**Folding multitool for the key ring: product brief**

**Who and why**
- Commuters and travellers who want real scissors in a pocket, plus a knife, nail file, small slotted screwdriver, tweezers, cap lifter and key clip.

**Size**
- Closed: at most 85 × 24 × 12.5 mm, and 50 g.

**Scissors**
- Cutting edges of at least 20 mm.
- Reopen unaided to at least 20°. Closing them empty takes at most 5 N at the handles.
- Normal cutting: 30 N on the handles, 20,000 cuts.
- Must still work after a 100 N squeeze on something that won't cut.

**Other tools**
- Knife and file can be used without opening the scissors.
- The knife reaches at least 35 mm beyond its handle and takes 12 N at mid-blade. It must not lock, so that it can be sold where locking knives are restricted.
- The screwdriver fits slots 0.6 mm wide.
- The tweezers come out for use and stay in when carried.

**Clip and cap lifter**
- Takes belt loops and rings up to 3 mm thick, and closes by itself.
- Carries 50 N of keys; not for climbing.
- Lifts standard crown caps, with 150 N at the cap's rim.

**Carrying and service**
- Stays shut in a pocket, with no point or cutting edge exposed.
- Sweat, rain, −10 to 50 °C.
- Service desks can change worn cutting parts with T6 six-lobe drivers.

**Business**
- 200,000 a year.
- Factory cost at most €8, for a shelf price near €29.
- We are a stamped-cutlery maker. Our presses leave ordinary sheared edges; a smooth, square edge costs an extra operation. Assembly is by hand with simple fixtures.

The designer's answer:

**Scissors that fit in their own handles**

The scissors set the layout. Rigid scissors 85 mm long, with 30 mm from rivet to tip, leave at most 55 mm behind the rivet, and their points stay bare in the pocket. So I fold two handles forward over the blades. The handle pivots stand 10 mm apart, the scissor rivet 16.7 mm ahead of them and the tips 30 mm beyond that. Unfolded, a hand pressing 50 mm behind the pivots has a lever of about 67 mm. At 30 N that gives 30 × 67 / 30 = 67 N at the tips.

Each handle is a channel that takes two 1.5 mm layers, one per blade, with 0.1 mm of play. Knife and file must open while the scissors stay shut, so they go outside. One on each face would need a second tool layer and a second cover, and the screw heads would then bring the tool to 13.2 mm. The handles lie side by side, so knife and file can share one 1.5 mm layer on the back. A 0.8 mm guard covers the knife's edge and point. A 3 mm scale lies over the file and houses the tweezers.

The handles are folded from 0.8 mm 420 stainless. I allow an inside radius of 1.5 thicknesses, here 1.2 mm. Two bends then take 2.4 of the 3.1 mm between the walls. Sheet of 1.0 mm would leave 0.1 mm of flat floor, so 0.8 it is.

**One spring to hold shut, hold open and stop**

A separate catch on each handle means more pieces and one more thing to release. Instead, a bar spring in each channel presses on its blade's tang. The tang has a flat for shut and one for open, 2.8 mm from the pivot, and a rounded end between them that lifts the spring. After 170° the spring's end meets a shoulder on the tang, and handle and blade turn as one.

That stop is highly loaded. With 30 N at 50 mm and about 3.4 mm from pivot to stop, the spring carries 30 × 50 / 3.4 = 440 N along its length. Its rivet shouldn't take that, so a step in the spring bears on the end of the channel floor. The contact is about 0.95 mm² by estimate, which makes roughly 460 MPa if the edges meet squarely. As sheared, less of them bears and the pressure is higher, so either the step and the floor's end get the broach too, or the smaller contact must be worked out. The walls reach 22.5 mm from there to the pivot and carry the springs' force, so their edges run into round reliefs at the floor's end, not into a sharp corner.

**Reopening without more thickness**

A coil spring round the rivet would either part the blades or widen the channel. But beside each tang, the other layer is empty. I put a rocker there, on the handle's pivot. Its nose lies in a notch of the opposite blade, and a second bar spring presses on its heel. Closing the scissors turns the rocker 17.8° and winds the spring. A peg on the rocker runs in a slot of the tang beside it, so it follows its blade when the handles fold. One rocker, turned over, serves both sides.

The blades also share one outline; only the rivet hole and its countersink differ. The rivet is clamped to the rear blade, and the front blade turns on its 3.9 mm shoulder with 0.02 mm of end play. From heel to tip, each inner face rises 0.1 mm toward the other blade, so the edges press where they cross.

**A hook that lifts caps**

The long handle's front wall runs on into the hook, but 0.8 mm is thin for a cap. Thicker handle sheet can't help: at 1.5 mm it needs a 2.25 mm bend, and half the channel is 1.55 mm. So one bar spring's tail runs on round the hook as a second layer, which makes it 2.3 mm thick, and the lip lies flat in that 1.5 mm layer. At 150 N, 2.3 mm from the tip, the 1.5 × 1.4 mm section sees about 700 MPa; in the 0.8 mm wall it would see about 1,320. If the 1.5 mm layer works alone, the hook's 2.5 mm stem comes to about 680 MPa.

The gate is one piece of 1.4 mm type 302 spring wire. Its two pins sit 2.3 mm apart, so opening it twists the loop, and the twist closes it again. No separate spring is needed.

**Making 200,000 at the price**

At this volume, dies pay for all the flat steel. The cost aim rules out smooth edges everywhere, so I buy the extra broaching stroke only where it matters: the rockers' cams, the spring fingers they run on, and the lip. Tangs and other spring edges stay as blanked and tumbled. The frames' pin holes are drilled after folding, so that they line up. Knife, file and blades are hardened and then ground. Rivets are cold-headed 304, and the tweezers are two stamped 301 leaves, welded back to back.

The scale is moulded in PA6-GF30, which forms the tweezer channel without machining. Nylon swells, so its rivet stands in a slot 0.4 mm longer than wide, and the rivet's shoulder bears on steel.

Riveted pivots would be cheaper but would shut out the service desk. I use tapped posts with bought M2 × 3 screws, with T6 recesses at both ends. A post is 7.85 mm long under its head for a 7.8 mm stack, so tightening the screw clamps nothing that turns.

**Assembly**

The springs slide into the channels. The short handle gets knife spring, guard and tail rivet; the long one gets gate, file spring, scale and rivet. The blades are riveted together and a rocker is laid on each tang. File and scissors go into the long handle, where a fixture presses them against their springs while the post goes in. The short handle follows with the knife, and a collar under its post's head. Screws get thread locker, joints get oil, and the tweezers snap in last.

**Check against the brief**

- Size: met. 74.9 × 21 × 11.1 mm; the width can reach 21.6 when the shut file settles on its spring. The gate's loop sets the thickness.
- Mass: met. 41 g planned, 44 g on the heaviest estimate.
- Scissor edges: met, 23.6 mm.
- Reopening: 24° by geometry; friction to be tested.
- Closing effort: to be tested. An estimated 130 Nmm over 67 mm is 2 N, plus friction.
- 30 N and 20,000 cuts: to be tested. The rocker springs cycle between about 270 and 540 MPa.
- 100 N squeeze: missed by my sums, and the weakest point. The stop contact reaches about 1,550 MPa even if the edges meet squarely, and I expect local yielding at the long frame's relief from about 45 N. The walls must be deeper at the reliefs, and the tangs must stop the springs farther from the pivots, which lowers the force, as the step already covers the floor's whole end. Both must be worked out to stay below yield at 100 N, with the springs still passing each other in unfolding, and then tested; 24 − 21.6 = 2.4 mm of width is free for that.
- Knife and file with the scissors shut: met.
- Knife reach: met, 40.7 mm. It doesn't lock, so a few newtons on its back can fold it onto the fingers. The brief bars a lock, so the leaflet must warn against any load on the blade's back.
- Knife load: 12 N at 28 mm puts about 100 N on its stop; to be tested.
- Screwdriver: the 0.5 mm tip enters a 0.6 mm slot, but its taper stops it about 0.5 mm down; grip to be tested.
- Tweezers: they come out; their snap is to be tested.
- Clip: met for 3 mm, with 3.5 mm between the swinging gate and the hook. It closes itself, but with only about 1.4 N.
- Keys, 50 N: a straight pull is mild. Sideways I estimate bending from 80 N; to be tested.
- Caps, 150 N: about 700 MPa by hand, against a yield near 1,400; to be tested on caps.
- Points and cutting edges: met. The front blade's edge shows between the handles, but lies against the rear blade. A 2.4 mm hole in the guard shows a little of the knife's edge, about 1.5 mm down, out of a fingertip's reach.
- Staying shut: missed. The handles start to part at only about 2 N, which keys in a pocket can exceed, and that bares the points. One catch must tie the shut handles together and then be tested, at the cost of a piece and a movement to release it.
- Sweat, rain and temperature: to be tested. The nylon can move 0.25 mm each way, but only 0.9 mm of it stands beside the rivet's shoulder and 0.5 mm beside its head, so I want drop tests.
- T6 service: not shown with drivers alone. They free scissors, knife and file, but refitting also takes a fixture to press the tangs against their springs. I must ask the buyer whether service desks can have one. The post's wall round the thread is only 0.45 mm, so overtightening is a risk; a safe torque must be worked out and tested.
- Cost: not costed; every piece and operation must be priced against the €8 before release. The shared blade outline and rocker, the plain dies and the spring that doubles as hook serve it.

The model that follows still lacks the stronger stop and the catch. I won't release it for tooling until it has both.

design.py (build123d, millimetres) builds the pieces and their assembly, and ends with product, the parts list, where each made piece names the folder of its shop programs. Its other words: bodies: what moves as one, the first standing still; joins: how the copies of a body hold; joints: a tree, each at 0 in the pose drawn; holds_by: the pair that keeps a setting, or hand, or load; stops: copies that meet at the end of a range; couples: gears, screws, belts and cables; followers: pushed along until they touch; order: each copy with the way it comes from, and how far; show: about six seconds of the product at work; comes_out: pulls right out; bends: pressed aside as the other moves; yearly: how many are made in a year; spec: the ratings, loads, sizes and flows of such a product; aside: pushed off its place meanwhile.

FILE: design.py
import math

from build123d import *


# Layers from the back to the front
PLAY = 0.1
SCALE_T = 3.0
TOOL_T = 1.5  # knife, file and their springs
SHEET = 0.8  # frames, guard and collar; thicker sheet doesn't fold tight enough, so a spring's tail doubles the hook
BLADE_T = 1.5  # scissor blades, rockers and their springs
CHANNEL = 2 * BLADE_T + PLAY
Z_TOOL = SCALE_T
Z_REAR = Z_TOOL + TOOL_T
Z_MID = Z_REAR + SHEET + CHANNEL / 2
Z_FRONT = Z_MID + CHANNEL / 2 + SHEET
Z_GUARD = Z_TOOL - SHEET
Z_POST = Z_GUARD - SHEET

# Pivots and fasteners
PIVOT_Y = 5.0
SHORT_PIVOT, LONG_PIVOT, SCISSOR_PIVOT = (0, PIVOT_Y), (0, -PIVOT_Y), (16.7, 0)
SHORT_TAIL, LONG_TAIL = (50.2, 5.9), (52.0, 1.5)
PIVOT_D, TAIL_D = 3.0, 2.0
POST_D, POST_LEAD = PIVOT_D - PLAY, 0.2
POST_L = Z_FRONT - Z_POST + PLAY / 2  # longer than the stack: the screw is tightened on the post, and clamps nothing that turns
THREAD_D, THREAD_PITCH, THREAD_DEPTH = 2.0, 0.4, 3.6  # M2
CORE_D, CORE_DEPTH, SCREW_L = 1.6, 4.2, 3.0  # the post is solid where the knife bears on it
HEAD_D, HEAD_TOP, CROWN_H, CROWN_R = 4.0, 2.3, 0.9, 1.2
SCREW_HEAD_H, POST_HEAD_H = 1.6, 1.2  # the screw is ISO 14583 M2
T6_POINTS, T6_ROOTS, T6_DEPTH = 1.75, 1.27, 0.8  # six-lobe recess T6, ISO 10664
COLLAR_D = 7.6

# Rivets as set, swollen to their holes: corners (radius, z, rounding) of half the section, from the head to the set end
RIVET_D, RIVET_H, RIVET_EDGE = 3.0, 0.6, 0.3
SHOULDER_D, SCALE_HEAD_D = 2.6, 3.4  # the shoulder passes through the scale and bears on steel
SINK_D, SINK_CONE, SUNK_HEAD_D, SUNK_PROUD = 5.6, 120, 5.3, 0.3  # the front blade's countersink, and the head in it
JOURNAL_HOLE, STEM_D, REAR_SINK_D, SPUN_D = 4.0, 2.5, 4.2, 3.9  # the front blade's hole; the rear blade's hole, countersink and the head spun into it
JOURNAL_D, END_PLAY = JOURNAL_HOLE - PLAY, 0.02  # the scissor rivet's shoulder, and how much longer it is than the front blade's seat
SINK_SLOPE = 0.5 / math.tan(math.radians(SINK_CONE / 2))  # a countersink deepens so much for each mm across
Z_RIM, Z_JOURNAL = (BLADE_T + END_PLAY - (SINK_D - d) * SINK_SLOPE for d in (SUNK_HEAD_D, JOURNAL_D))
Z_STEM, Z_SPUN = ((REAR_SINK_D - d) * SINK_SLOPE - BLADE_T for d in (STEM_D, SPUN_D))
SUNK_HEAD = [(0, BLADE_T + SUNK_PROUD, 0), (SUNK_HEAD_D / 2, BLADE_T + SUNK_PROUD, RIVET_EDGE), (SUNK_HEAD_D / 2, Z_RIM, 0), (JOURNAL_D / 2, Z_JOURNAL, 0), (JOURNAL_D / 2, 0, 0)]
SPUN_END = [(STEM_D / 2, Z_STEM, 0), (SPUN_D / 2, Z_SPUN, 0), (SPUN_D / 2, -BLADE_T - SUNK_PROUD, RIVET_EDGE), (0, -BLADE_T - SUNK_PROUD, 0)]
TAIL_HEAD = [(0, Z_GUARD - RIVET_H, 0), (RIVET_D / 2, Z_GUARD - RIVET_H, RIVET_EDGE), (RIVET_D / 2, Z_GUARD, 0)]
SCALE_HEAD = [(0, 0, 0), (SCALE_HEAD_D / 2, 0, RIVET_EDGE), (SCALE_HEAD_D / 2, RIVET_H, 0), (SHOULDER_D / 2, RIVET_H, 0), (SHOULDER_D / 2, Z_TOOL, 0)]
SET_END = [(TAIL_D / 2, Z_FRONT, 0), (RIVET_D / 2, Z_FRONT, 0), (RIVET_D / 2, Z_FRONT + RIVET_H, RIVET_EDGE), (0, Z_FRONT + RIVET_H, 0)]

# Swings to the stops; the rockers open the scissors all but the last 2 degrees
UNFOLD, TOOL_SWING, SCISSOR_OPEN, ROCKER_SWING, GATE_SWING = 170, 175, 26, 17.8, 39

# Slip joints; oiled
FLAT, SHUT_FALL, OPEN_FALL = 2.8, 0.5, 0.2  # from a pivot to its tang's flats, which fall away so that the spring bears on their corners
TANG_END, TOOL_TANG_END, TANG_R, SHOULDER = 2.9, 3.3, 1.1, 4.4
TIP_X, TIP_DEPTH, ARM_DEPTH = -2.0, 1.3, 1.7  # a spring's free end
PRELOAD, TOOL_PRELOAD = 0.8, 1.0  # a spring is drawn unbent, so far into its tang; the play of the pins takes up 0.1 and 0.2 of that
BLADE_LIFT, ROCKER_LIFT, TOOL_LIFT = 1.8, 2.3, 2.2  # the most, at a spring's tip
RELIEF, RELIEF_X = 0.2, 7.0  # off the inner face of a scissor spring's tip, so that it misses its neighbour's cam
KNIFE_KEY, FILE_KEY = (28.0, 2.3), (28.0, -2.3)  # half-sheared pegs key the tool springs to the frames
KEY_HOLE, KEY_D, KEY_H = 1.9, 1.8, 0.7
PEG_D, PEG_H, PEG_ARM, PEG_ANGLE, SLOT_W = 1.8, 0.8, 5.6, 4, 2.1  # a rocker's link to its tang

# Channels
BEND_R = 1.2  # the least that the sheet bears
BEND_OUT = BEND_R + SHEET
FLOOR_X0, FLOOR_X1 = 22.5, 42.5
SHORT_BACK, LONG_BACK = 10.2, -9.6
SHORT_BEND, LONG_BEND = SHORT_BACK - BEND_OUT, LONG_BACK + BEND_OUT
SHORT_FLOOR, LONG_FLOOR = SHORT_BACK - SHEET, LONG_BACK + SHEET
STEP_X, BUMP_X = FLOOR_X0 - 0.05, 43.3  # a spring straddles the floor, and its step takes the cutting load
STEP_H, STEP_R = 1.1, 0.3  # the step's corner lies beyond the floor, so that the floor's whole end bears
THROAT_R, THROAT_X, SEAT_X = 1.0, 24.5, 29.5  # a round throat at the step's root, which rises to the seat
SEAT_CHAMFER = 1.1  # clears the channel's bends, also at the spring's full lift

# A wall's edge dips under the bend line and sweeps into a round relief, which ends behind the springs' steps
RUN_IN_X, DIP_X, DIP, DIP_R, FOOT_X = 18.3, 20.7, 0.2, 2.2, 21.5
BEND_RELIEF = [(FOOT_X, 0, 0), (22.9, 0.55, 1.6), (23.4, 1.5, 0.4), (FLOOR_X0, 1.65, 0)]
FLOOR = [*BEND_RELIEF, (FLOOR_X0, 2 * BEND_OUT, 0), (FLOOR_X1, 2 * BEND_OUT, 0), (FLOOR_X1, 0, 0)]  # seen from the front, from the bend line outward


def turned(corners, angle, about):
    """Corners (x, y, radius) that are given about a pivot, turned by an angle."""
    c, s = math.cos(math.radians(angle)), math.sin(math.radians(angle))
    return [(about[0] + x * c - y * s, about[1] + x * s + y * c, r) for x, y, r in corners]


def polar(radius, angle, about):
    return turned([(radius, 0, 0)], angle, about)[0][:2]


def mirrored(corners):
    return [(x, -y, r) for x, y, r in reversed(corners)]


def tang(swing, pivot, end):
    """A tang whose spring lies below it: stop shoulder, the flat that holds it open, and the flat that holds it shut."""
    held_open = [(TIP_X - PLAY / 2, -SHOULDER, 0.3), (TIP_X - PLAY / 2, OPEN_FALL - FLAT, 0.4), (end, -FLAT, TANG_R)]
    held_shut = [(-TANG_END, -FLAT, TANG_R), (TANG_END, SHUT_FALL - FLAT, 3)]
    return turned(held_open, -swing, pivot) + turned(held_shut, 0, pivot)


def spring_tip(pivot, preload):
    """The free end of a spring that lies below its tang, as it is before the tang bends it."""
    face = pivot[1] - FLAT + preload
    return [(TIP_X, face, 0.2), (TIP_X, face - TIP_DEPTH, 0.2), (1, face - ARM_DEPTH, 4)]


def spring_step(floor):
    """The step and throat of a spring that lies above its floor."""
    return [(STEP_X, floor - STEP_H, STEP_R), (STEP_X, floor + THROAT_R, THROAT_R), (THROAT_X, floor + THROAT_R, 6), (SEAT_X, floor, 4)]


# Frames. Outlines are corners (x, y, radius), holes are (x, y, diameter)
SHORT_END = [(3, 9.5, 10), (-4.2, 9.2, 4.0), (-4.2, -0.1, 4.1)]
SHORT_NOSE = [(42, 0.9, 18), (49, 2.9, 40), (55, 5.4, 0.4), (49.3, 9.2, 9), (43.9, 9.2, 0.8)]
SHORT_EDGE = [(43.1, SHORT_BEND, 0.8), (FLOOR_X1, SHORT_BEND, 0), (FOOT_X, SHORT_BEND, 0), (DIP_X, SHORT_BEND - DIP, DIP_R), (RUN_IN_X, 8.8, 6), (14, 8.8, 60)]
SHORT_FRONT = [*SHORT_END, (13, 3.6, 55), (28, 3.9, 55), *SHORT_NOSE, *SHORT_EDGE]
SHORT_REAR = [*SHORT_END, (11, 3.0, 10), (19, 3.0, 3), (23, 0.3, 3), (34, 0.3, 20), *SHORT_NOSE, *SHORT_EDGE]
SHORT_HOLES = [(5.7, 5.9, 2.8), (10.2, 6.0, 2.0), (37.3, 5.4, 2.4), (41.1, 4.4, 3.1), (45.6, 4.6, 3.6)]

LONG_END = [(-4.2, 0.1, 4.1), (-4.2, -9.3, 4.1), (5, -9.6, 30), (15, -8.5, 60)]
LONG_EDGE = [(RUN_IN_X, -8.3, 6), (DIP_X, LONG_BEND + DIP, DIP_R), (FOOT_X, LONG_BEND, 0), (FLOOR_X1, LONG_BEND, 0), (44.4, LONG_BEND, 2), (49, -2.9, 14)]
LONG_NECK = [(49, 2.8, 40), (42, 0.8, 18)]
HOOK_END, NOSE_X0, NOSE_X1, LIP_SEAT = -8.7, 65.0, 68.8, -7.9
HOOK_INSIDE = [(62.3, 3.9, 5.2), (68.3, -0.4, 5.6), (67.3, -5.3, 4.5)]
HOOK_NOSE = [(NOSE_X0, LIP_SEAT, 0.4), (NOSE_X0, HOOK_END, 0.4), (NOSE_X1, HOOK_END, 0.8)]
HOOK_OUTSIDE = [(69.5, -6.7, 4), (71, 0, 22), (69.7, 8.2, 6.4), (64.6, 10.7, 4.2), (55, 5.1, 40)]
LONG_STUB = [(56, 0.7, 1.5), (54, 4.8, 1.5)]  # where the rear layers end
LONG_FRONT = [*LONG_END, *LONG_EDGE, *HOOK_INSIDE, *HOOK_NOSE, *HOOK_OUTSIDE, *LONG_NECK, (27.5, -3.0, 55), (10, -2.9, 55)]
LONG_REAR = [*LONG_END, *LONG_EDGE, *LONG_STUB, *LONG_NECK, (35, -0.3, 20), (23, -0.3, 3), (19, -3.0, 3), (11, -3.0, 10)]
LONG_HOLES = [(5.7, -6.3, 3.0), (10.2, -7.1, 2.1), (39.1, -4.3, 3.7)]
HOOK_HOLES = [(64.7, 6.6, 4.4), (67.2, 3.2, 2.1)]
BEND_HOLES = [(31.0, -6.4, 2.1), (34.6, -5.6, 3.0)]
HANDLE_SLOT, HOOK_SLOT = [(44.2, -2.9, 3.1), (47.7, -1.1, 2.4)], [(56.7, 3.4, 2.3), (60.2, 5.2, 3.1)]

# Scissors. A bevel is its edge, its height there and its angle
WHEEL_OVER = 1.0  # the wheel's face runs on past the edge, so that a bevel at a plate's face sinks a groove
HEEL, POINT, PLUNGE_X = (22.6, -1.6), (46.5, -0.25), 21.2
SET_X, BLADE_SET = PLUNGE_X, 0.1  # from here the inner face rises toward the other blade, so that the edges press where they cross
BLADE_BACK = [(44, 2.2, 6), (36, 4.4, 30), (22, 4.5, 30)]  # clears the springs' roots
NOTCH = [(9.9, 5.5, 0.4), (12.3, 3.2, 0.8), (10.5, 1.4, 0.9), (8.5, 2.1, 0.8)]  # for the other blade's rocker
BLADE = [*tang(UNFOLD, LONG_PIVOT, TANG_END), (13.5, -6.2, 12), (*HEEL, 2), (*POINT, 0.2), *BLADE_BACK, *NOTCH, (5, 0.4, 10)]
EDGE_SLOPE = (POINT[1] - HEEL[1]) / (POINT[0] - HEEL[0])
PLUNGE, RUN_OFF = [(x, HEEL[1] + (x - HEEL[0]) * EDGE_SLOPE, 0) for x in (PLUNGE_X, POINT[0] + 2)]
BLADE_BEVELS = [([PLUNGE, RUN_OFF], 0.7, 6), ([(*HEEL, 0), RUN_OFF], -BLADE_SET, 60)]
ROCKER_HEEL = [(-2.6, 8.0, TANG_R), (-3.7, 5.0, 4), (-3.05, 2.05, 1.3)]  # broached smooth; it meets its spring well off the pivot, where friction can't lock it
ROCKER_BELLY = [(3.0, 3.1, 0.8), (3.45, -0.33, 1.0), (8.0, 2.5, 2)]  # lands on the other blade's shank, and stops the cut
ROCKER_NOSE = [(9.0, 2.7, 0.5), (10.2, 0.95, 0.75), (11.7, 3.4, 0.7), (8.9, 5.0, 4)]  # lies in the notch of the other blade
ROCKER_BACK = (7.1, 6.6, 2)
ROCKER = [*ROCKER_HEEL, *ROCKER_BELLY, *ROCKER_NOSE, ROCKER_BACK]
PEG = polar(PEG_ARM, -PEG_ANGLE, SHORT_PIVOT)
SLOT_INSET = math.degrees((SLOT_W - PEG_D - PLAY / 2) / 2 / PEG_ARM)
SLOT = [polar(PEG_ARM, PEG_ANGLE + a, LONG_PIVOT) for a in (SLOT_INSET, ROCKER_SWING - SLOT_INSET)]

# Bar springs, deepest where they bend over their seat or their peg
BLADE_TIP = spring_tip(LONG_PIVOT, PRELOAD)
CAM_FACE, CAM_FACE_X = LONG_PIVOT[1] - 1.8, 4.5  # the broached flat that a rocker's heel runs on
FINGER_X, FINGER_W = -1.5, 0.9  # blanked wide and broached to a taper, so that it passes the other handle's spring in unfolding
ROCKER_TIP = [(8, -7.3, 10), (CAM_FACE_X, CAM_FACE, 10), (FINGER_X, CAM_FACE, 0.6), (FINGER_X, CAM_FACE - FINGER_W, 0.2)]
SHORT_EYE = [(*SHORT_NOSE[2][:2], 0.6), (49.6, 9.0, 16)]  # fills the frame's nose, for a full wall round the rivet
SHORT_SEAT = [*SHORT_EYE, (BUMP_X, 10.2, 0.4), (BUMP_X, SHORT_FLOOR, 0), *mirrored(spring_step(-SHORT_FLOOR)), (6, 9.15, 40)]
SHORT_BLADE_SPRING = [*mirrored(BLADE_TIP), (16, 7.4, 10), (22, 5.1, 6), (33, 5.9, 10), (40, 5.8, 20), (49.5, 3.1, 4), *SHORT_SEAT]
SHORT_ROCKER_SPRING = [*mirrored(ROCKER_TIP), (16, 7.7, 10), (22, 5.1, 6), (46, 7.1, 3), (49.3, 3.0, 2), *SHORT_SEAT]
LUG_Y, LUG_HOLE = -9.0, (44.8, -6.6, 1.8)
LONG_SEAT = [(6, -9.05, 40), *spring_step(LONG_FLOOR), (BUMP_X, LONG_FLOOR, 0), (44, LUG_Y, 0.8)]
GATE_LUG = [(51.2, LUG_Y, 1.5), (52.6, -7, 1), (51.3, -4.5, 3), (51.8, -1.4, 2.5)]
LONG_ARM = [(22, -4.6, 6), (16, -7.1, 10)]
LONG_ROCKER_SPRING = [*ROCKER_TIP, *LONG_SEAT, *GATE_LUG, *LONG_STUB, (50, 3.0, 2), (47, -4.5, 6), (41, -6.1, 10), *LONG_ARM]
LIP_TIP_X, LIP_TIP_Y, LIP_BACK = 62.2, -7.5, -9.3
LIP_TOP = [(NOSE_X0, LIP_SEAT, 2), (63.3, LIP_SEAT, 1), (LIP_TIP_X, LIP_TIP_Y, 0.3)]  # the gate's seat; the tip turns in, to catch under a cap's rim
LIP_UNDER = [(LIP_TIP_X, -8.4, 0.4), (64.2, LIP_BACK, 4), (68.6, LIP_BACK, 0.8)]
SECOND_HOOK = [*HOOK_INSIDE, *LIP_TOP, *LIP_UNDER, *HOOK_OUTSIDE[:-1], (*HOOK_OUTSIDE[-1][:2], 10)]
SECOND_SLOT = [(56.9, 3.4, 1.8), (60.2, 5.1, 2.6)]  # a little inside the wall's slot, so that the die leaves its webs whole
LONG_BLADE_SPRING = [*BLADE_TIP, *LONG_SEAT, *GATE_LUG, *SECOND_HOOK, (50, 3.0, 2), (46, -3.2, 6), (41, -4.8, 10), (33, -5.3, 10), *LONG_ARM]
TOOL_SPRING = [(28, 4.4, 40), (12, 3.5, 60), *spring_tip(SHORT_PIVOT, TOOL_PRELOAD), (28, 0.3, 40), (35, 0.3, 20)]
KNIFE_SPRING = [*TOOL_SPRING, *SHORT_NOSE[:3], (49.3, 9.2, 3), (46.6, 9.2, 0.8), (46.4, 5.0, 3), (40, 3.7, 15)]
FILE_SPRING = [*mirrored(TOOL_SPRING), (40, -3.7, 15), (49.6, -1.6, 10), *LONG_STUB, *LONG_NECK]

# Knife and file
TOOL_TANG = tang(TOOL_SWING, SHORT_PIVOT, TOOL_TANG_END)
EDGE_Y, EDGE_LAND = 5.4, 0.12  # the cheeks leave this much a side, which the cutting bevels take
KNIFE_STOP = (8, 4.5, 1.8, 0.45)  # x, y, diameter and height of a peg in the guard; the shut knife lies on it, behind its edge
KNIFE_EDGE = [(10.5, EDGE_Y, 0), (38, EDGE_Y, 16), (47, 8.8, 0)]
KNIFE_SPINE = [(45, 8.05, 0.1), (41, 10.3, 12), (33, 11.2, 30), (22, 10.4, 40), (3.5, 10.9, 3)]
KNIFE = [*TOOL_TANG, (5, EDGE_Y, 1), KNIFE_EDGE[1], *KNIFE_SPINE]
KNIFE_NAIL, FILE_NAIL = ([(36, 9.2, 0), (27, 9.0, 0)], 0, -25), ([(31, -8.4, 0), (38, -8.4, 0)], 0, -28)  # grooves for a fingernail
KNIFE_BEVELS = [*[(KNIFE_EDGE, TOOL_T / 2 + side * land, side * angle) for land, angle in ((EDGE_LAND, 8), (0, 18)) for side in (1, -1)], KNIFE_NAIL]
FILE_Y, FILE_W, DRIVER_X, DRIVER_W, DRIVER_T = -7.4, 5.0, 45.0, 2.4, 0.5
KICK = (6.2, 2.65, 0.8)  # lands on the spring when the file is shut
DRIVER = [(40, FILE_Y - FILE_W / 2, 6), (DRIVER_X, FILE_Y - DRIVER_W / 2, 0.3), (DRIVER_X, FILE_Y + DRIVER_W / 2, 0.3), (40, FILE_Y + FILE_W / 2, 6)]
FILE = [*mirrored([*TOOL_TANG, KICK]), (5, FILE_Y - FILE_W / 2, 10), *DRIVER, (8, FILE_Y + FILE_W / 2, 1)]
DRIVER_EDGE = [(DRIVER_X, FILE_Y - FILE_W, 0), (DRIVER_X, FILE_Y + FILE_W, 0)]
FILE_BEVELS = [(DRIVER_EDGE, (TOOL_T + DRIVER_T) / 2, 6), (DRIVER_EDGE, (TOOL_T - DRIVER_T) / 2, -6), FILE_NAIL]
TOOTH_X, TOOTH_PITCH, TOOTH_COUNT, TOOTH_SLANT = 11.0, 0.4, 64, 20  # a fine, slanted cut for nails
GULLET, STROKE = [(0, 0), (0, 0.1), (0.35, 0)], 30.0  # a gullet's section, and how far the broach runs

# Guard and scale
GUARD_R, GUARD_Y = COLLAR_D / 2, 6.6
GUARD = [(3, PIVOT_Y + GUARD_R, 4), (-GUARD_R, PIVOT_Y + GUARD_R, 3.7), (-GUARD_R, PIVOT_Y - GUARD_R, 3.7), (42, PIVOT_Y - GUARD_R, 18), *SHORT_NOSE[1:4],
         (41, 9.2, 15), (29, GUARD_Y, 30), (8, GUARD_Y, 6)]
GUARD_HOLES = SHORT_HOLES[2:]
TWEEZER_Y, MOUTH_X = -3.5, 46.0
SCALE_TIP = [(52, -1.4, 3), (56.6, 1.4, 4), (62, 7.6, 0.7), (61, 8.6, 0.7), HOOK_OUTSIDE[-1]]
SCALE = [*LONG_END, (24, -7.8, 30), (44, -7.8, 2), (MOUTH_X, -5.9, 0.8), (MOUTH_X, -1.4, 0.8), *SCALE_TIP, *LONG_NECK,
         (35, -0.4, 20), (10, -0.8, 20), (4, -1.2, 10)]
SCALE_HOLES = [(x, TWEEZER_Y, 3.8) for x in (21, 26.5, 32, 37.5)] + [(6.5, -5.0, 3.0)]
SCALE_EDGE, POST_POCKET = 0.5, 4.6
SCALE_FLOAT, NECK_ANGLE = 0.4, 22  # the rivet's seat is a slot along the neck, so that the nylon swells and shrinks without straining its narrow eye
CHANNEL_W = 2.2
FILE_ROOM, FILE_ROOM_X = 0.3, 8.0  # keeps the scale off the file's teeth

# Tweezers
LEAF_T, LEAF_W, LEAF_R = 0.4, 2.0, 1.6
LEAF_LIP, LIP_ANGLE, LEAF_JOINED, LEAF_L, LEAF_END = 1.8, 60, 7.0, 35.0, 0.55
NUB = [(-17.8, 0.4), (-19.9, 1.25), (-22.4, 0.75)]  # a kink in each leaf, which snaps into the second of the scale's row of holes
LEAF_FREE = 3  # degrees that a leaf is bent wider than it sits
TWEEZER_X, Z_TWEEZER = MOUTH_X + 1, Z_TOOL - PLAY - LEAF_W / 2
LEAF_IN = LEAF_T / 2

LEAF = [polar(LEAF_LIP, LIP_ANGLE, (0, LEAF_IN)), (0, LEAF_IN), (-LEAF_JOINED, LEAF_IN), *NUB, (-LEAF_L, LEAF_END)]

# Gate
WIRE_D, WIRE_R, GATE_HOLE = 1.4, 2.0, 1.5
GATE_X, GATE_Y, GATE_OFFSET, GATE_L = 50.1, -7.2, 2.3, 14.1
LOOP_R, PIN_L = 3.5, 3.4  # the loop takes the twist
GATE_FREE = 5.5  # degrees that the long leg is bent aside before it is fitted, which holds the loop on the lip with 1.4 N

GATE_HOLES = [(GATE_X, GATE_Y, GATE_HOLE), (GATE_X - GATE_OFFSET, GATE_Y, GATE_HOLE)]


def profile(corners, holes=()):
    """A face with rounded corners and round holes."""
    with BuildSketch() as sketch:
        with BuildLine():
            FilletPolyline([c[:2] for c in corners], radius=[c[2] for c in corners], close=True)
        make_face()
        for x, y, d in holes:
            with Locations((x, y)):
                Circle(d / 2, mode=Mode.SUBTRACT)
    return sketch.sketch


def taper_slot(ends):
    """A slot between two round ends of different sizes."""
    (x0, y0, d0), (x1, y1, d1) = ends
    along = math.degrees(math.atan2(y1 - y0, x1 - x0))
    side = math.degrees(math.acos((d0 - d1) / 2 / math.dist((x0, y0), (x1, y1))))
    near = [Vector(x0, y0) + Vector(d0 / 2, 0).rotate(Axis.Z, along + a) for a in (side, 180, -side)]
    far = [Vector(x1, y1) + Vector(d1 / 2, 0).rotate(Axis.Z, along + a) for a in (-side, 0, side)]
    with BuildSketch() as sketch:
        with BuildLine():
            ThreePointArc(near)
            Line(near[-1], far[0])
            ThreePointArc(far)
            Line(far[-1], near[0])
        make_face()
    return sketch.sketch


def edge_path(edge):
    with BuildLine() as path:
        if len(edge) > 2:
            FilletPolyline([c[:2] for c in edge], radius=edge[1][2])
        else:
            Line([c[:2] for c in edge])
    return path.wire()


def bevel(edge, z, angle, thickness):
    """What a wheel takes from a plate on the left of an edge: from the top, or at a negative angle from below."""
    face = thickness + 0.1 if angle > 0 else -0.1
    slope, path = math.tan(math.radians(angle)), edge_path(edge)
    with BuildPart() as wedge:
        with BuildSketch(Plane(path @ 0, (path % 0).rotate(Axis.Z, 90), path % 0)):
            Polygon((-WHEEL_OVER, z - WHEEL_OVER * slope), ((face - z) / slope, face), (-WHEEL_OVER, face), align=None)
        sweep(path=path)
    return wedge.part


def channel_floor(bend_y, side):
    """The floor and its two bends: their outside, trimmed at the reliefs and thickened inward."""
    with BuildPart() as trim:
        with BuildSketch():
            add(profile([(x, bend_y + side * y, r) for x, y, r in FLOOR]))
        extrude(amount=2 * Z_MID)
    with BuildPart() as floor:
        with BuildLine(Plane.YZ) as skin:
            wall_y, back_y = bend_y - side * SHEET, bend_y + side * BEND_OUT
            FilletPolyline((wall_y, Z_REAR), (back_y, Z_REAR), (back_y, Z_FRONT), (wall_y, Z_FRONT), radius=BEND_OUT)
        for edge in skin.edges().sort_by(Axis.Z)[1:-1]:
            thicken(Face.extrude(edge, (2 * FLOOR_X1, 0, 0)) & trim.part, SHEET, normal_override=(0, -side, 0))
    return floor.part


def channel(front, rear, bend_y, side):
    """Two walls and the floor between them; side: which way the floor lies."""
    with BuildPart() as frame:
        with BuildSketch(Plane.XY.offset(Z_FRONT - SHEET)):
            add(front)
        with BuildSketch(Plane.XY.offset(Z_REAR)):
            add(rear)
        extrude(amount=SHEET)
        add(channel_floor(bend_y, side))
    return frame.part


def make_short_frame():
    pins = [(*SHORT_PIVOT, PIVOT_D), (*SHORT_TAIL, TAIL_D)]
    return channel(profile(SHORT_FRONT, pins + SHORT_HOLES), profile(SHORT_REAR, pins + [(*KNIFE_KEY, KEY_HOLE)]), SHORT_BEND, 1)


def make_long_frame():
    pins = [(*LONG_PIVOT, PIVOT_D), (*LONG_TAIL, TAIL_D)]
    with BuildPart() as frame:
        add(channel(profile(LONG_FRONT, pins + LONG_HOLES + HOOK_HOLES + BEND_HOLES), profile(LONG_REAR, pins + [(*FILE_KEY, KEY_HOLE)]), LONG_BEND, -1))
        with BuildSketch(Plane.XY.offset(Z_FRONT)):
            for ends in (HANDLE_SLOT, HOOK_SLOT):
                add(taper_slot(ends))
        extrude(amount=-SHEET, mode=Mode.SUBTRACT)
    return frame.part


def plate(corners, holes, thickness, bevels=(), peg=None):
    """A blanked plate. peg: (x, y, diameter, height) of a half-shear, which leaves a pit in the other face."""
    with BuildPart() as piece:
        with BuildSketch():
            add(profile(corners, holes))
        extrude(amount=thickness)
        for ground in bevels:
            add(bevel(*ground, thickness), mode=Mode.SUBTRACT)
        if peg:
            x, y, d, h = peg
            with Locations((x, y, thickness / 2)):
                Cylinder(d / 2, thickness, mode=Mode.SUBTRACT)
            with Locations((x, y, thickness / 2 + h)):
                Cylinder(d / 2, thickness)
    return piece.part


def scissor_blade(hole, sink):
    with BuildPart() as blade:
        with BuildSketch(Plane.XY.offset(BLADE_T)):
            add(profile(BLADE, [(*LONG_PIVOT, PIVOT_D)]))
            SlotCenterPoint((Vector(SLOT[0]) + Vector(SLOT[1])) / 2, SLOT[1], SLOT_W, mode=Mode.SUBTRACT)
        extrude(amount=-BLADE_T - BLADE_SET)
        with Locations((*SCISSOR_PIVOT, BLADE_T)):
            CounterSinkHole(hole / 2, sink / 2, counter_sink_angle=SINK_CONE)
        with BuildSketch(Plane.XZ):
            Polygon((-SET_X, 0), (-SET_X, -1), (POINT[0], -1), (POINT[0], -BLADE_SET), (SET_X, 0), align=None)
        extrude(amount=2 * PIVOT_Y, both=True, mode=Mode.SUBTRACT)
        for ground in BLADE_BEVELS:
            add(bevel(*ground, BLADE_T), mode=Mode.SUBTRACT)
    return blade.part


def make_scissor_blade():
    return scissor_blade(JOURNAL_HOLE, SINK_D)


def make_rear_scissor_blade():
    return scissor_blade(STEM_D, REAR_SINK_D)


def make_rocker():
    return plate(ROCKER, [(*SHORT_PIVOT, PIVOT_D)], BLADE_T, peg=(*PEG, PEG_D, -PEG_H))


def seat_chamfer(floor_y, front):
    """The chamfer on the edge of a spring that lies in the channel's front or rear bend."""
    edge = [(STEP_X, floor_y, 0), (BUMP_X, floor_y, 0)]
    return [(edge[::-1] if floor_y > 0 else edge, *((BLADE_T - SEAT_CHAMFER, 45) if front else (SEAT_CHAMFER, -45)))]


def scissor_spring(corners, holes, floor_y, front):
    """One of the two springs in a channel."""
    with BuildPart() as spring:
        add(plate(corners, holes, BLADE_T, seat_chamfer(floor_y, front)))
        with BuildSketch(Plane.XY.offset(0 if front else BLADE_T - RELIEF)):
            with Locations((RELIEF_X, floor_y)):
                Rectangle(2 * RELIEF_X, 2 * RELIEF_X, align=(Align.MAX, Align.CENTER))
        extrude(amount=RELIEF, mode=Mode.SUBTRACT)
    return spring.part


def make_short_rocker_spring():
    return scissor_spring(SHORT_ROCKER_SPRING, [(*SHORT_TAIL, TAIL_D)], SHORT_FLOOR, front=True)


def make_short_blade_spring():
    return scissor_spring(SHORT_BLADE_SPRING, [(*SHORT_TAIL, TAIL_D)], SHORT_FLOOR, front=False)


def make_long_blade_spring():
    """Its tail carries the gate, and runs on round the hook as a second layer, which ends in the lip."""
    with BuildPart() as spring:
        add(scissor_spring(LONG_BLADE_SPRING, [(*LONG_TAIL, TAIL_D), LUG_HOLE, *GATE_HOLES, *HOOK_HOLES], LONG_FLOOR, front=True))
        with BuildSketch():
            add(taper_slot(SECOND_SLOT))
        extrude(amount=BLADE_T, mode=Mode.SUBTRACT)
    return spring.part


def make_long_rocker_spring():
    return scissor_spring(LONG_ROCKER_SPRING, [(*LONG_TAIL, TAIL_D), *GATE_HOLES], LONG_FLOOR, front=False)


def make_knife_spring():
    return plate(KNIFE_SPRING, [(*SHORT_TAIL, TAIL_D)], TOOL_T, peg=(*KNIFE_KEY, KEY_D, KEY_H))


def make_file_spring():
    return plate(FILE_SPRING, [(*LONG_TAIL, TAIL_D)], TOOL_T, peg=(*FILE_KEY, KEY_D, KEY_H))


def make_knife():
    return plate(KNIFE, [(*SHORT_PIVOT, PIVOT_D)], TOOL_T, KNIFE_BEVELS)


def make_file():
    along = Vector(1, 0).rotate(Axis.Z, TOOTH_SLANT)
    with BuildPart() as file:
        add(plate(FILE, [(*LONG_PIVOT, PIVOT_D)], TOOL_T, FILE_BEVELS))
        with BuildSketch(Plane((TOOTH_X, FILE_Y, 0), along, along.rotate(Axis.Z, -90))):
            with Locations([(k * TOOTH_PITCH, 0) for k in range(TOOTH_COUNT)]):
                Polygon(GULLET[::-1], align=None)
        extrude(amount=STROKE / 2, both=True, mode=Mode.SUBTRACT)
    return file.part


def make_guard():
    return plate(GUARD, [(*SHORT_PIVOT, PIVOT_D), (*SHORT_TAIL, TAIL_D), *GUARD_HOLES], SHEET, peg=KNIFE_STOP)


def scale_recess():
    with BuildPart() as groove:
        with BuildSketch(Plane.XY.offset(SCALE_T)):
            with Locations((TWEEZER_X, TWEEZER_Y)):
                Rectangle(LEAF_L + PLAY / 2, CHANNEL_W, align=(Align.MAX, Align.CENTER))
        extrude(amount=-LEAF_W - 2 * PLAY)
        with BuildSketch(Plane.XY.offset(SCALE_T)):
            with Locations((TWEEZER_X, TWEEZER_Y - CHANNEL_W / 2)):
                Rectangle(TWEEZER_X - FILE_ROOM_X, FILE_W + 1, align=(Align.MAX, Align.MAX))
        extrude(amount=-FILE_ROOM)
    return groove.part


def make_scale():
    with BuildPart() as cover:
        with BuildSketch():
            add(profile(SCALE))
        extrude(amount=SCALE_T)
        fillet(cover.edges().group_by(Axis.Z)[0], SCALE_EDGE)
        for x, y, d in SCALE_HOLES:
            with Locations((x, y)):
                Hole(d / 2)
        with Locations(Plane((*LONG_PIVOT, 0), z_dir=(0, 0, -1))):
            CounterBoreHole(PIVOT_D / 2, POST_POCKET / 2, Z_POST)
        for across, depth in ((SHOULDER_D, SCALE_T), (SCALE_HEAD_D, RIVET_H + PLAY / 2)):
            with BuildSketch():
                with Locations(LONG_TAIL):
                    SlotCenterToCenter(SCALE_FLOAT, across + PLAY, NECK_ANGLE)
            extrude(amount=depth, mode=Mode.SUBTRACT)
        add(scale_recess(), mode=Mode.SUBTRACT)
    return cover.part


def make_tweezer_leaf():
    with BuildPart() as leaf:
        with BuildSketch():
            with BuildLine():
                FilletPolyline(LEAF, radius=LEAF_R + LEAF_T / 2)
            trace(line_width=LEAF_T)
        extrude(amount=LEAF_W / 2, both=True)
    return leaf.part


def make_gate():
    bend_x = GATE_L - LOOP_R
    with BuildPart() as gate:
        with BuildLine(Plane.XZ) as path:
            FilletPolyline((0, LOOP_R - PIN_L), (0, LOOP_R), (bend_x, LOOP_R), radius=WIRE_R)
            ThreePointArc((bend_x, LOOP_R), (GATE_L, 0), (bend_x, -LOOP_R))
            FilletPolyline((bend_x, -LOOP_R), (-GATE_OFFSET, -LOOP_R), (-GATE_OFFSET, PIN_L - LOOP_R), radius=WIRE_R)
        with BuildSketch(Plane.XY.offset(LOOP_R - PIN_L)):
            Circle(WIRE_D / 2)
        sweep(path=path.wire())
    return gate.part


def six_lobes():
    rim = [Vector((T6_ROOTS if k % 2 else T6_POINTS) / 2, 0).rotate(Axis.Z, 30 * k) for k in range(12)]
    flank = [Vector((T6_POINTS + T6_ROOTS) / 4, 0).rotate(Axis.Z, 30 * k - 15) for k in range(13)]
    with BuildSketch() as recess:
        with BuildLine():
            for k, point in enumerate(rim):
                ThreePointArc(flank[k], point, flank[k + 1])
        make_face()
    return recess.sketch


def pan_head(shank_d, length, height):
    """A T6 pan head on z = 0, and its shank below."""
    top, rim = (HEAD_TOP / 2, height), (HEAD_D / 2, height - CROWN_H)
    with BuildPart() as pin:
        with BuildSketch(Plane.XZ):
            with BuildLine():
                Polyline(top, (0, height), (0, -length), (shank_d / 2, -length), (shank_d / 2, 0), (HEAD_D / 2, 0), rim)
                RadiusArc(top, rim, CROWN_R)
            make_face()
        revolve(axis=Axis.Z)
        with BuildSketch(Plane.XY.offset(height)):
            add(six_lobes())
        extrude(amount=-T6_DEPTH, mode=Mode.SUBTRACT)
    return pin.part


def make_pivot_screw():
    return pan_head(THREAD_D, SCREW_L, SCREW_HEAD_H)


def make_pivot_post():
    with BuildPart() as post:
        add(pan_head(POST_D, POST_L, POST_HEAD_H))
        chamfer(post.edges().filter_by(GeomType.CIRCLE).sort_by(Axis.Z)[0], POST_LEAD)
        with Locations(Plane((0, 0, -POST_L), z_dir=(0, 0, -1))):
            CounterBoreHole(CORE_D / 2, THREAD_D / 2, THREAD_DEPTH, CORE_DEPTH)
    return post.part


def rivet(corners):
    with BuildPart() as pin:
        with BuildSketch(Plane.XZ):
            add(profile(corners))
        revolve(axis=Axis.Z)
    return pin.part


def make_scissor_rivet():
    """Setting clamps the rear blade against its shoulder; the front blade turns on the shoulder, unclamped."""
    return rivet([*SUNK_HEAD, (STEM_D / 2, 0, 0), *SPUN_END])


def make_tail_rivet():
    return rivet([*TAIL_HEAD, (TAIL_D / 2, Z_GUARD, 0), *SET_END])


def make_scale_rivet():
    return rivet([*SCALE_HEAD, (TAIL_D / 2, Z_TOOL, 0), *SET_END])


def make_collar():
    with BuildPart() as collar:
        with BuildSketch():
            Circle(COLLAR_D / 2)
            Circle(PIVOT_D / 2, mode=Mode.SUBTRACT)
        extrude(amount=SHEET)
    return collar.part


if __name__ == "__main__":
    rocker, leaf = make_rocker(), make_tweezer_leaf()
    post, screw = make_pivot_post(), make_pivot_screw()
    pivots, over = (SHORT_PIVOT, LONG_PIVOT), Rot(180, 0, 0)
    middle, front, rear = Pos(0, 0, Z_MID), Pos(0, 0, Z_MID + PLAY / 2), Pos(0, 0, Z_REAR + SHEET)
    tools = Pos(0, 0, Z_TOOL)
    assembly = Compound(children=[
        make_short_frame(),  # Short frame-1
        make_long_frame(),  # Long frame-1
        middle * make_scissor_blade(),  # Scissor blade-1
        middle * over * make_rear_scissor_blade(),  # Rear scissor blade-1
        *[middle * side * rocker for side in (Rot(), over)],  # Rocker
        Pos(*SCISSOR_PIVOT, Z_MID) * make_scissor_rivet(),  # Scissor rivet-1
        front * make_short_rocker_spring(),  # Short rocker spring-1
        rear * make_short_blade_spring(),  # Short blade spring-1
        front * make_long_blade_spring(),  # Long blade spring-1
        rear * make_long_rocker_spring(),  # Long rocker spring-1
        tools * make_knife(),  # Knife-1
        tools * make_knife_spring(),  # Knife spring-1
        tools * make_file(),  # File-1
        tools * make_file_spring(),  # File spring-1
        Pos(0, 0, Z_GUARD) * make_guard(),  # Guard-1
        Pos(*SHORT_PIVOT, Z_POST) * make_collar(),  # Collar-1
        make_scale(),  # Scale-1
        *[Pos(TWEEZER_X, TWEEZER_Y, Z_TWEEZER) * side * leaf for side in (Rot(), over)],  # Tweezer leaf
        Pos(GATE_X, GATE_Y, Z_MID) * make_gate(),  # Gate-1
        *[Pos(*at, Z_POST) * over * post for at in pivots],  # Pivot post
        *[Pos(*at, Z_POST + POST_L) * screw for at in pivots],  # Pivot screw
        Pos(*SHORT_TAIL) * make_tail_rivet(),  # Tail rivet-1
        Pos(*LONG_TAIL) * make_scale_rivet(),  # Scale rivet-1
    ])


def made(folder, material="stainless steel 420", finish="stainless steel", **more):
    return {"folder": folder, "material": material, "finish": finish, **more}


def hinge(name, on, moves, at, way, swing, **more):
    return {"name": name, "type": "hinge", "on": on, "moves": moves, "at": [*at, Z_MID], "axis": [0, 0, way], "range": [0, swing], **more}


def stand_off(way, copies):
    """A tang slides in on its unbent spring, off its place by the preload; a fixture then presses it home, and holds it until its post is in."""
    return {copy: [0, way * TOOL_PRELOAD, 0] for copy in copies}


# Each bar spring, its handle, the point that it is swung about, what it presses on, and which way and how far it lifts
SHORT_SEAT_END, LONG_SEAT_END = (SHORT_TAIL[0], SHORT_FLOOR), (LONG_TAIL[0], LONG_FLOOR)

SPRINGS = [
    ("Short rocker spring-1", "short handle", SHORT_SEAT_END, "Rocker-1", -1, ROCKER_LIFT),
    ("Short blade spring-1", "short handle", SHORT_SEAT_END, "Rear scissor blade-1", -1, BLADE_LIFT),
    ("Long blade spring-1", "long handle", LONG_SEAT_END, "Scissor blade-1", 1, BLADE_LIFT),
    ("Long rocker spring-1", "long handle", LONG_SEAT_END, "Rocker-2", 1, ROCKER_LIFT),
    ("Knife spring-1", "short handle", KNIFE_KEY, "Knife-1", 1, TOOL_LIFT),
    ("File spring-1", "long handle", FILE_KEY, "File-1", -1, TOOL_LIFT),
]
FLEX = {spring: spring[:-2].lower() for spring, *_ in SPRINGS}
SHORT_STACK = ["Short frame-1", "Short rocker spring-1", "Short blade spring-1", "Knife spring-1", "Guard-1", "Tail rivet-1"]
LONG_STACK = ["Long frame-1", "Long rocker spring-1", "Long blade spring-1", "Gate-1", "File spring-1", "Scale-1", "Scale rivet-1"]
UNFOLDED = {"short handle": UNFOLD, "long handle": UNFOLD}
product = {
    "name": "Keychain multitool with folding scissors and carabiner",
    "yearly": 200000,
    "pieces": {
        "Short frame": made("short_frame"),
        "Long frame": made("long_frame"),
        "Scissor blade": made("scissor_blade"),
        "Rear scissor blade": made("rear_scissor_blade"),
        "Rocker": made("rocker"),
        "Scissor rivet": made("scissor_rivet", "stainless steel 304", set=True),
        "Short rocker spring": made("short_rocker_spring"),
        "Short blade spring": made("short_blade_spring"),
        "Long blade spring": made("long_blade_spring"),
        "Long rocker spring": made("long_rocker_spring"),
        "Knife": made("knife"),  # the high-carbon grade 420HC
        "Knife spring": made("knife_spring"),
        "File": made("file"),
        "File spring": made("file_spring"),
        "Guard": made("guard"),
        "Collar": made("collar", "stainless steel 304"),
        "Scale": made("scale", "PA6-GF30", "black plastic"),
        "Tweezer leaf": made("tweezer_leaf", "stainless spring steel 301", flexible=True),
        "Gate": made("gate", "stainless spring steel 301", flexible=True),  # spring wire of type 302
        "Pivot post": made("pivot_post", threads=[{"male": False, "d": THREAD_D, "pitch": THREAD_PITCH, "from": [0, 0, -POST_L], "to": [0, 0, THREAD_DEPTH - POST_L]}]),
        "Pivot screw": {"bought": "pan head screw ISO 14583 M2 x 3, six-lobe T6, A2", "material": "stainless steel 304", "finish": "stainless steel", "grams": 0.2,
                        "threads": [{"male": True, "d": THREAD_D, "pitch": THREAD_PITCH, "from": [0, 0, 0], "to": [0, 0, -SCREW_L]}]},
        "Tail rivet": made("tail_rivet", "stainless steel 304", set=True),
        "Scale rivet": made("scale_rivet", "stainless steel 304", set=True),
    },
    "bodies": {
        "front blade": ["Scissor blade-1"],
        "rear blade": ["Rear scissor blade-1", "Scissor rivet-1"],
        "short handle": ["Short frame-1", "Guard-1", "Collar-1", "Pivot post-1", "Pivot screw-1", "Tail rivet-1"],
        "long handle": ["Long frame-1", "Scale-1", "Pivot post-2", "Pivot screw-2", "Scale rivet-1"],
        "short rocker": ["Rocker-1"],
        "long rocker": ["Rocker-2"],
        "knife": ["Knife-1"],
        "file": ["File-1"],
        "gate": ["Gate-1"],
        "tweezers": ["Tweezer leaf-1", "Tweezer leaf-2"],
        **{name: [spring] for spring, name in FLEX.items()},
    },
    "joins": [
        ["Scissor rivet-1", "Rear scissor blade-1", "stake"],
        ["Tail rivet-1", "Short frame-1", "stake"],
        ["Scale rivet-1", "Long frame-1", "stake"],
        ["Pivot screw-1", "Pivot post-1", "glue"],  # thread locker
        ["Pivot screw-2", "Pivot post-2", "glue"],
        ["Tweezer leaf-1", "Tweezer leaf-2", "weld"],
    ],
    "joints": [
        hinge("long handle", "front blade", "long handle", LONG_PIVOT, -1, UNFOLD, lifted=True, holds_by=["Long blade spring-1", "Scissor blade-1"]),
        hinge("scissors", "front blade", "rear blade", SCISSOR_PIVOT, -1, SCISSOR_OPEN, after=UNFOLDED, lifted=True, holds_by="hand"),
        hinge("short handle", "rear blade", "short handle", SHORT_PIVOT, 1, UNFOLD, lifted=True, holds_by=["Short blade spring-1", "Rear scissor blade-1"]),
        hinge("short rocker", "rear blade", "short rocker", SHORT_PIVOT, -1, ROCKER_SWING, holds_by=["Short rocker spring-1", "Rocker-1"]),
        hinge("long rocker", "front blade", "long rocker", LONG_PIVOT, 1, ROCKER_SWING, holds_by=["Long rocker spring-1", "Rocker-2"]),
        hinge("knife", "short handle", "knife", SHORT_PIVOT, 1, TOOL_SWING, holds_by=["Knife spring-1", "Knife-1"]),
        hinge("file", "long handle", "file", LONG_PIVOT, -1, TOOL_SWING, holds_by=["File spring-1", "File-1"]),
        hinge("gate", "long blade spring", "gate", (GATE_X, GATE_Y), 1, GATE_SWING, holds_by="hand"),
        {"name": "tweezers", "type": "slide", "on": "long handle", "moves": "tweezers", "at": [MOUTH_X, TWEEZER_Y, Z_TWEEZER], "axis": [1, 0, 0], "range": [0, LEAF_L + 1],
         "comes_out": True, "holds_by": ["Tweezer leaf-1", "Scale-1"]},
        # A spring doesn't swing as a whole: it is pinned by the rivet, and bends over the near end of its seat or over its peg
        *[hinge(FLEX[spring], handle, FLEX[spring], at, way, round(math.degrees(lift / at[0]), 1), flexes=spring) for spring, handle, at, _, way, lift in SPRINGS],
    ],
    # A rocker's nose is one tooth in the other blade's notch: closing winds its spring, which then opens the scissors through it
    "couples": [{"follows": "short rocker", "drive": "scissors", "ratio": ROCKER_SWING / SCISSOR_OPEN, "between": ["Rocker-1", "Scissor blade-1"]},
                {"follows": "long rocker", "drive": "scissors", "ratio": ROCKER_SWING / SCISSOR_OPEN, "between": ["Rocker-2", "Rear scissor blade-1"]}],
    "followers": [{"joint": FLEX[spring], "between": [spring, cam], "toward": -1} for spring, _, _, cam, *_ in SPRINGS],
    "stops": [
        {"joint": "long handle", "at": 0, "between": ["Long frame-1", "Short frame-1"]},
        {"joint": "short handle", "at": 0, "between": ["Short frame-1", "Long frame-1"]},
        {"joint": "long handle", "at": UNFOLD, "between": ["Long blade spring-1", "Scissor blade-1"]},
        {"joint": "short handle", "at": UNFOLD, "between": ["Short blade spring-1", "Rear scissor blade-1"]},
        {"joint": "scissors", "at": 0, "between": ["Rocker-1", "Scissor blade-1"]},
        {"joint": "scissors", "at": SCISSOR_OPEN, "between": ["Rocker-1", "Rear scissor blade-1"]},
        {"joint": "knife", "at": 0, "between": ["Knife-1", "Guard-1"]},
        {"joint": "file", "at": 0, "between": ["File-1", "File spring-1"]},
        {"joint": "knife", "at": TOOL_SWING, "between": ["Knife-1", "Knife spring-1"]},
        {"joint": "file", "at": TOOL_SWING, "between": ["File-1", "File spring-1"]},
        {"joint": "gate", "at": 0, "between": ["Gate-1", "Long blade spring-1"]},
        {"joint": "gate", "at": GATE_SWING, "between": ["Gate-1", "Long frame-1"]},
        {"joint": "tweezers", "at": 0, "between": ["Tweezer leaf-1", "Scale-1"]},
    ],
    # The gate doesn't swing as a whole: its second pin stays in its hole, and the wire twists
    "bends": [["Gate-1", "Long rocker spring-1"]],
    # The gate's pins are sprung in one after the other, not both at once
    "order": [
        {"put": ["Short frame-1"]},
        {"put": ["Short rocker spring-1"], "from": [0, -1, 0], "travel": 15},
        {"put": ["Short blade spring-1"], "from": [0, -1, 0], "travel": 15},
        {"put": ["Knife spring-1"], "from": [0, 0, -1], "travel": 8},
        {"put": ["Guard-1"], "from": [0, 0, -1], "travel": 8},
        {"put": ["Tail rivet-1"], "from": [0, 0, -1], "travel": 12},
        {"put": ["Knife-1"], "from": [0, 1, 0], "travel": 12, "aside": stand_off(-1, SHORT_STACK)},
        {"group": "long", "steps": [
            {"put": ["Long frame-1"]},
            {"put": ["Long blade spring-1"], "from": [0, 1, 0], "travel": 25},
            {"put": ["Long rocker spring-1"], "from": [0, 1, 0], "travel": 25},
            {"put": ["Gate-1"], "from": [0, -1, 0], "travel": 10},
            {"put": ["File spring-1"], "from": [0, 0, -1], "travel": 10},
            {"put": ["Scale-1"], "from": [0, 0, -1], "travel": 10},
            {"put": ["Scale rivet-1"], "from": [0, 0, -1], "travel": 12},
            {"put": ["File-1"], "from": [0, -1, 0], "travel": 12, "aside": stand_off(1, LONG_STACK)},
            {"group": "scissors", "steps": [
                {"put": ["Rear scissor blade-1"]},
                {"put": ["Scissor blade-1"], "from": [0, 0, 1], "travel": 5},
                {"put": ["Scissor rivet-1"], "from": [0, 0, 1], "travel": 8},
                {"put": ["Rocker-1"], "from": [0, 0, 1], "travel": 5},
                {"put": ["Rocker-2"], "from": [0, 0, -1], "travel": 5}]},
            {"put": ["@scissors"], "from": [0, 1, 0], "travel": 25, "aside": stand_off(-1, [*LONG_STACK, "File-1"])},
            {"put": ["Pivot post-2"], "from": [0, 0, -1], "travel": 12},
            {"put": ["Pivot screw-2"], "from": [0, 0, 1], "travel": 8}]},
        {"put": ["@long"], "from": [0, -1, 0], "travel": 25, "aside": stand_off(1, [*SHORT_STACK, "Knife-1"])},
        {"put": ["Collar-1"], "from": [0, 0, -1], "travel": 6},
        {"put": ["Pivot post-1"], "from": [0, 0, -1], "travel": 12},
        {"put": ["Pivot screw-1"], "from": [0, 0, 1], "travel": 8},
        {"group": "pair", "steps": [{"put": ["Tweezer leaf-1"]}, {"put": ["Tweezer leaf-2"], "from": [0, -1, 0], "travel": 6}]},
        {"put": ["@pair"], "from": [1, 0, 0], "travel": 60},
    ],
    "show": [
        {"move": UNFOLDED, "seconds": 1.2},
        {"move": {"scissors": SCISSOR_OPEN}, "seconds": 0.4},
        {"move": {"scissors": 0}, "seconds": 0.4},
        {"move": {"scissors": SCISSOR_OPEN}, "seconds": 0.4},
        {"move": {"scissors": 0}, "seconds": 0.4},
        {"move": {"short handle": 0, "long handle": 0}, "seconds": 1.0},
        {"move": {"knife": TOOL_SWING, "gate": GATE_SWING}, "seconds": 0.7},
        {"move": {"knife": 0, "gate": 0}, "seconds": 0.5},
        {"move": {"file": TOOL_SWING, "tweezers": 25}, "seconds": 0.7},
        {"move": {"file": 0, "tweezers": 0}, "seconds": 0.5},
    ],
    "spec": {"size": [75, 21, 11], "grams": 41,
             "loads": [{"joint": "scissors", "newtons": 100}, {"on": "Long frame-1", "newtons": 50, "way": [1, 0, 0], "at": [68, -1, Z_FRONT - SHEET / 2]},
                       {"on": "Long blade spring-1", "newtons": 50, "way": [0, 0, 1], "at": [68, -1, Z_MID + PLAY / 2]},
                       {"on": "Long blade spring-1", "newtons": 150, "way": [0, -1, 0], "at": [LIP_TIP_X, LIP_TIP_Y, Z_MID + (PLAY + BLADE_T) / 2]}]},  # a crown cap
}
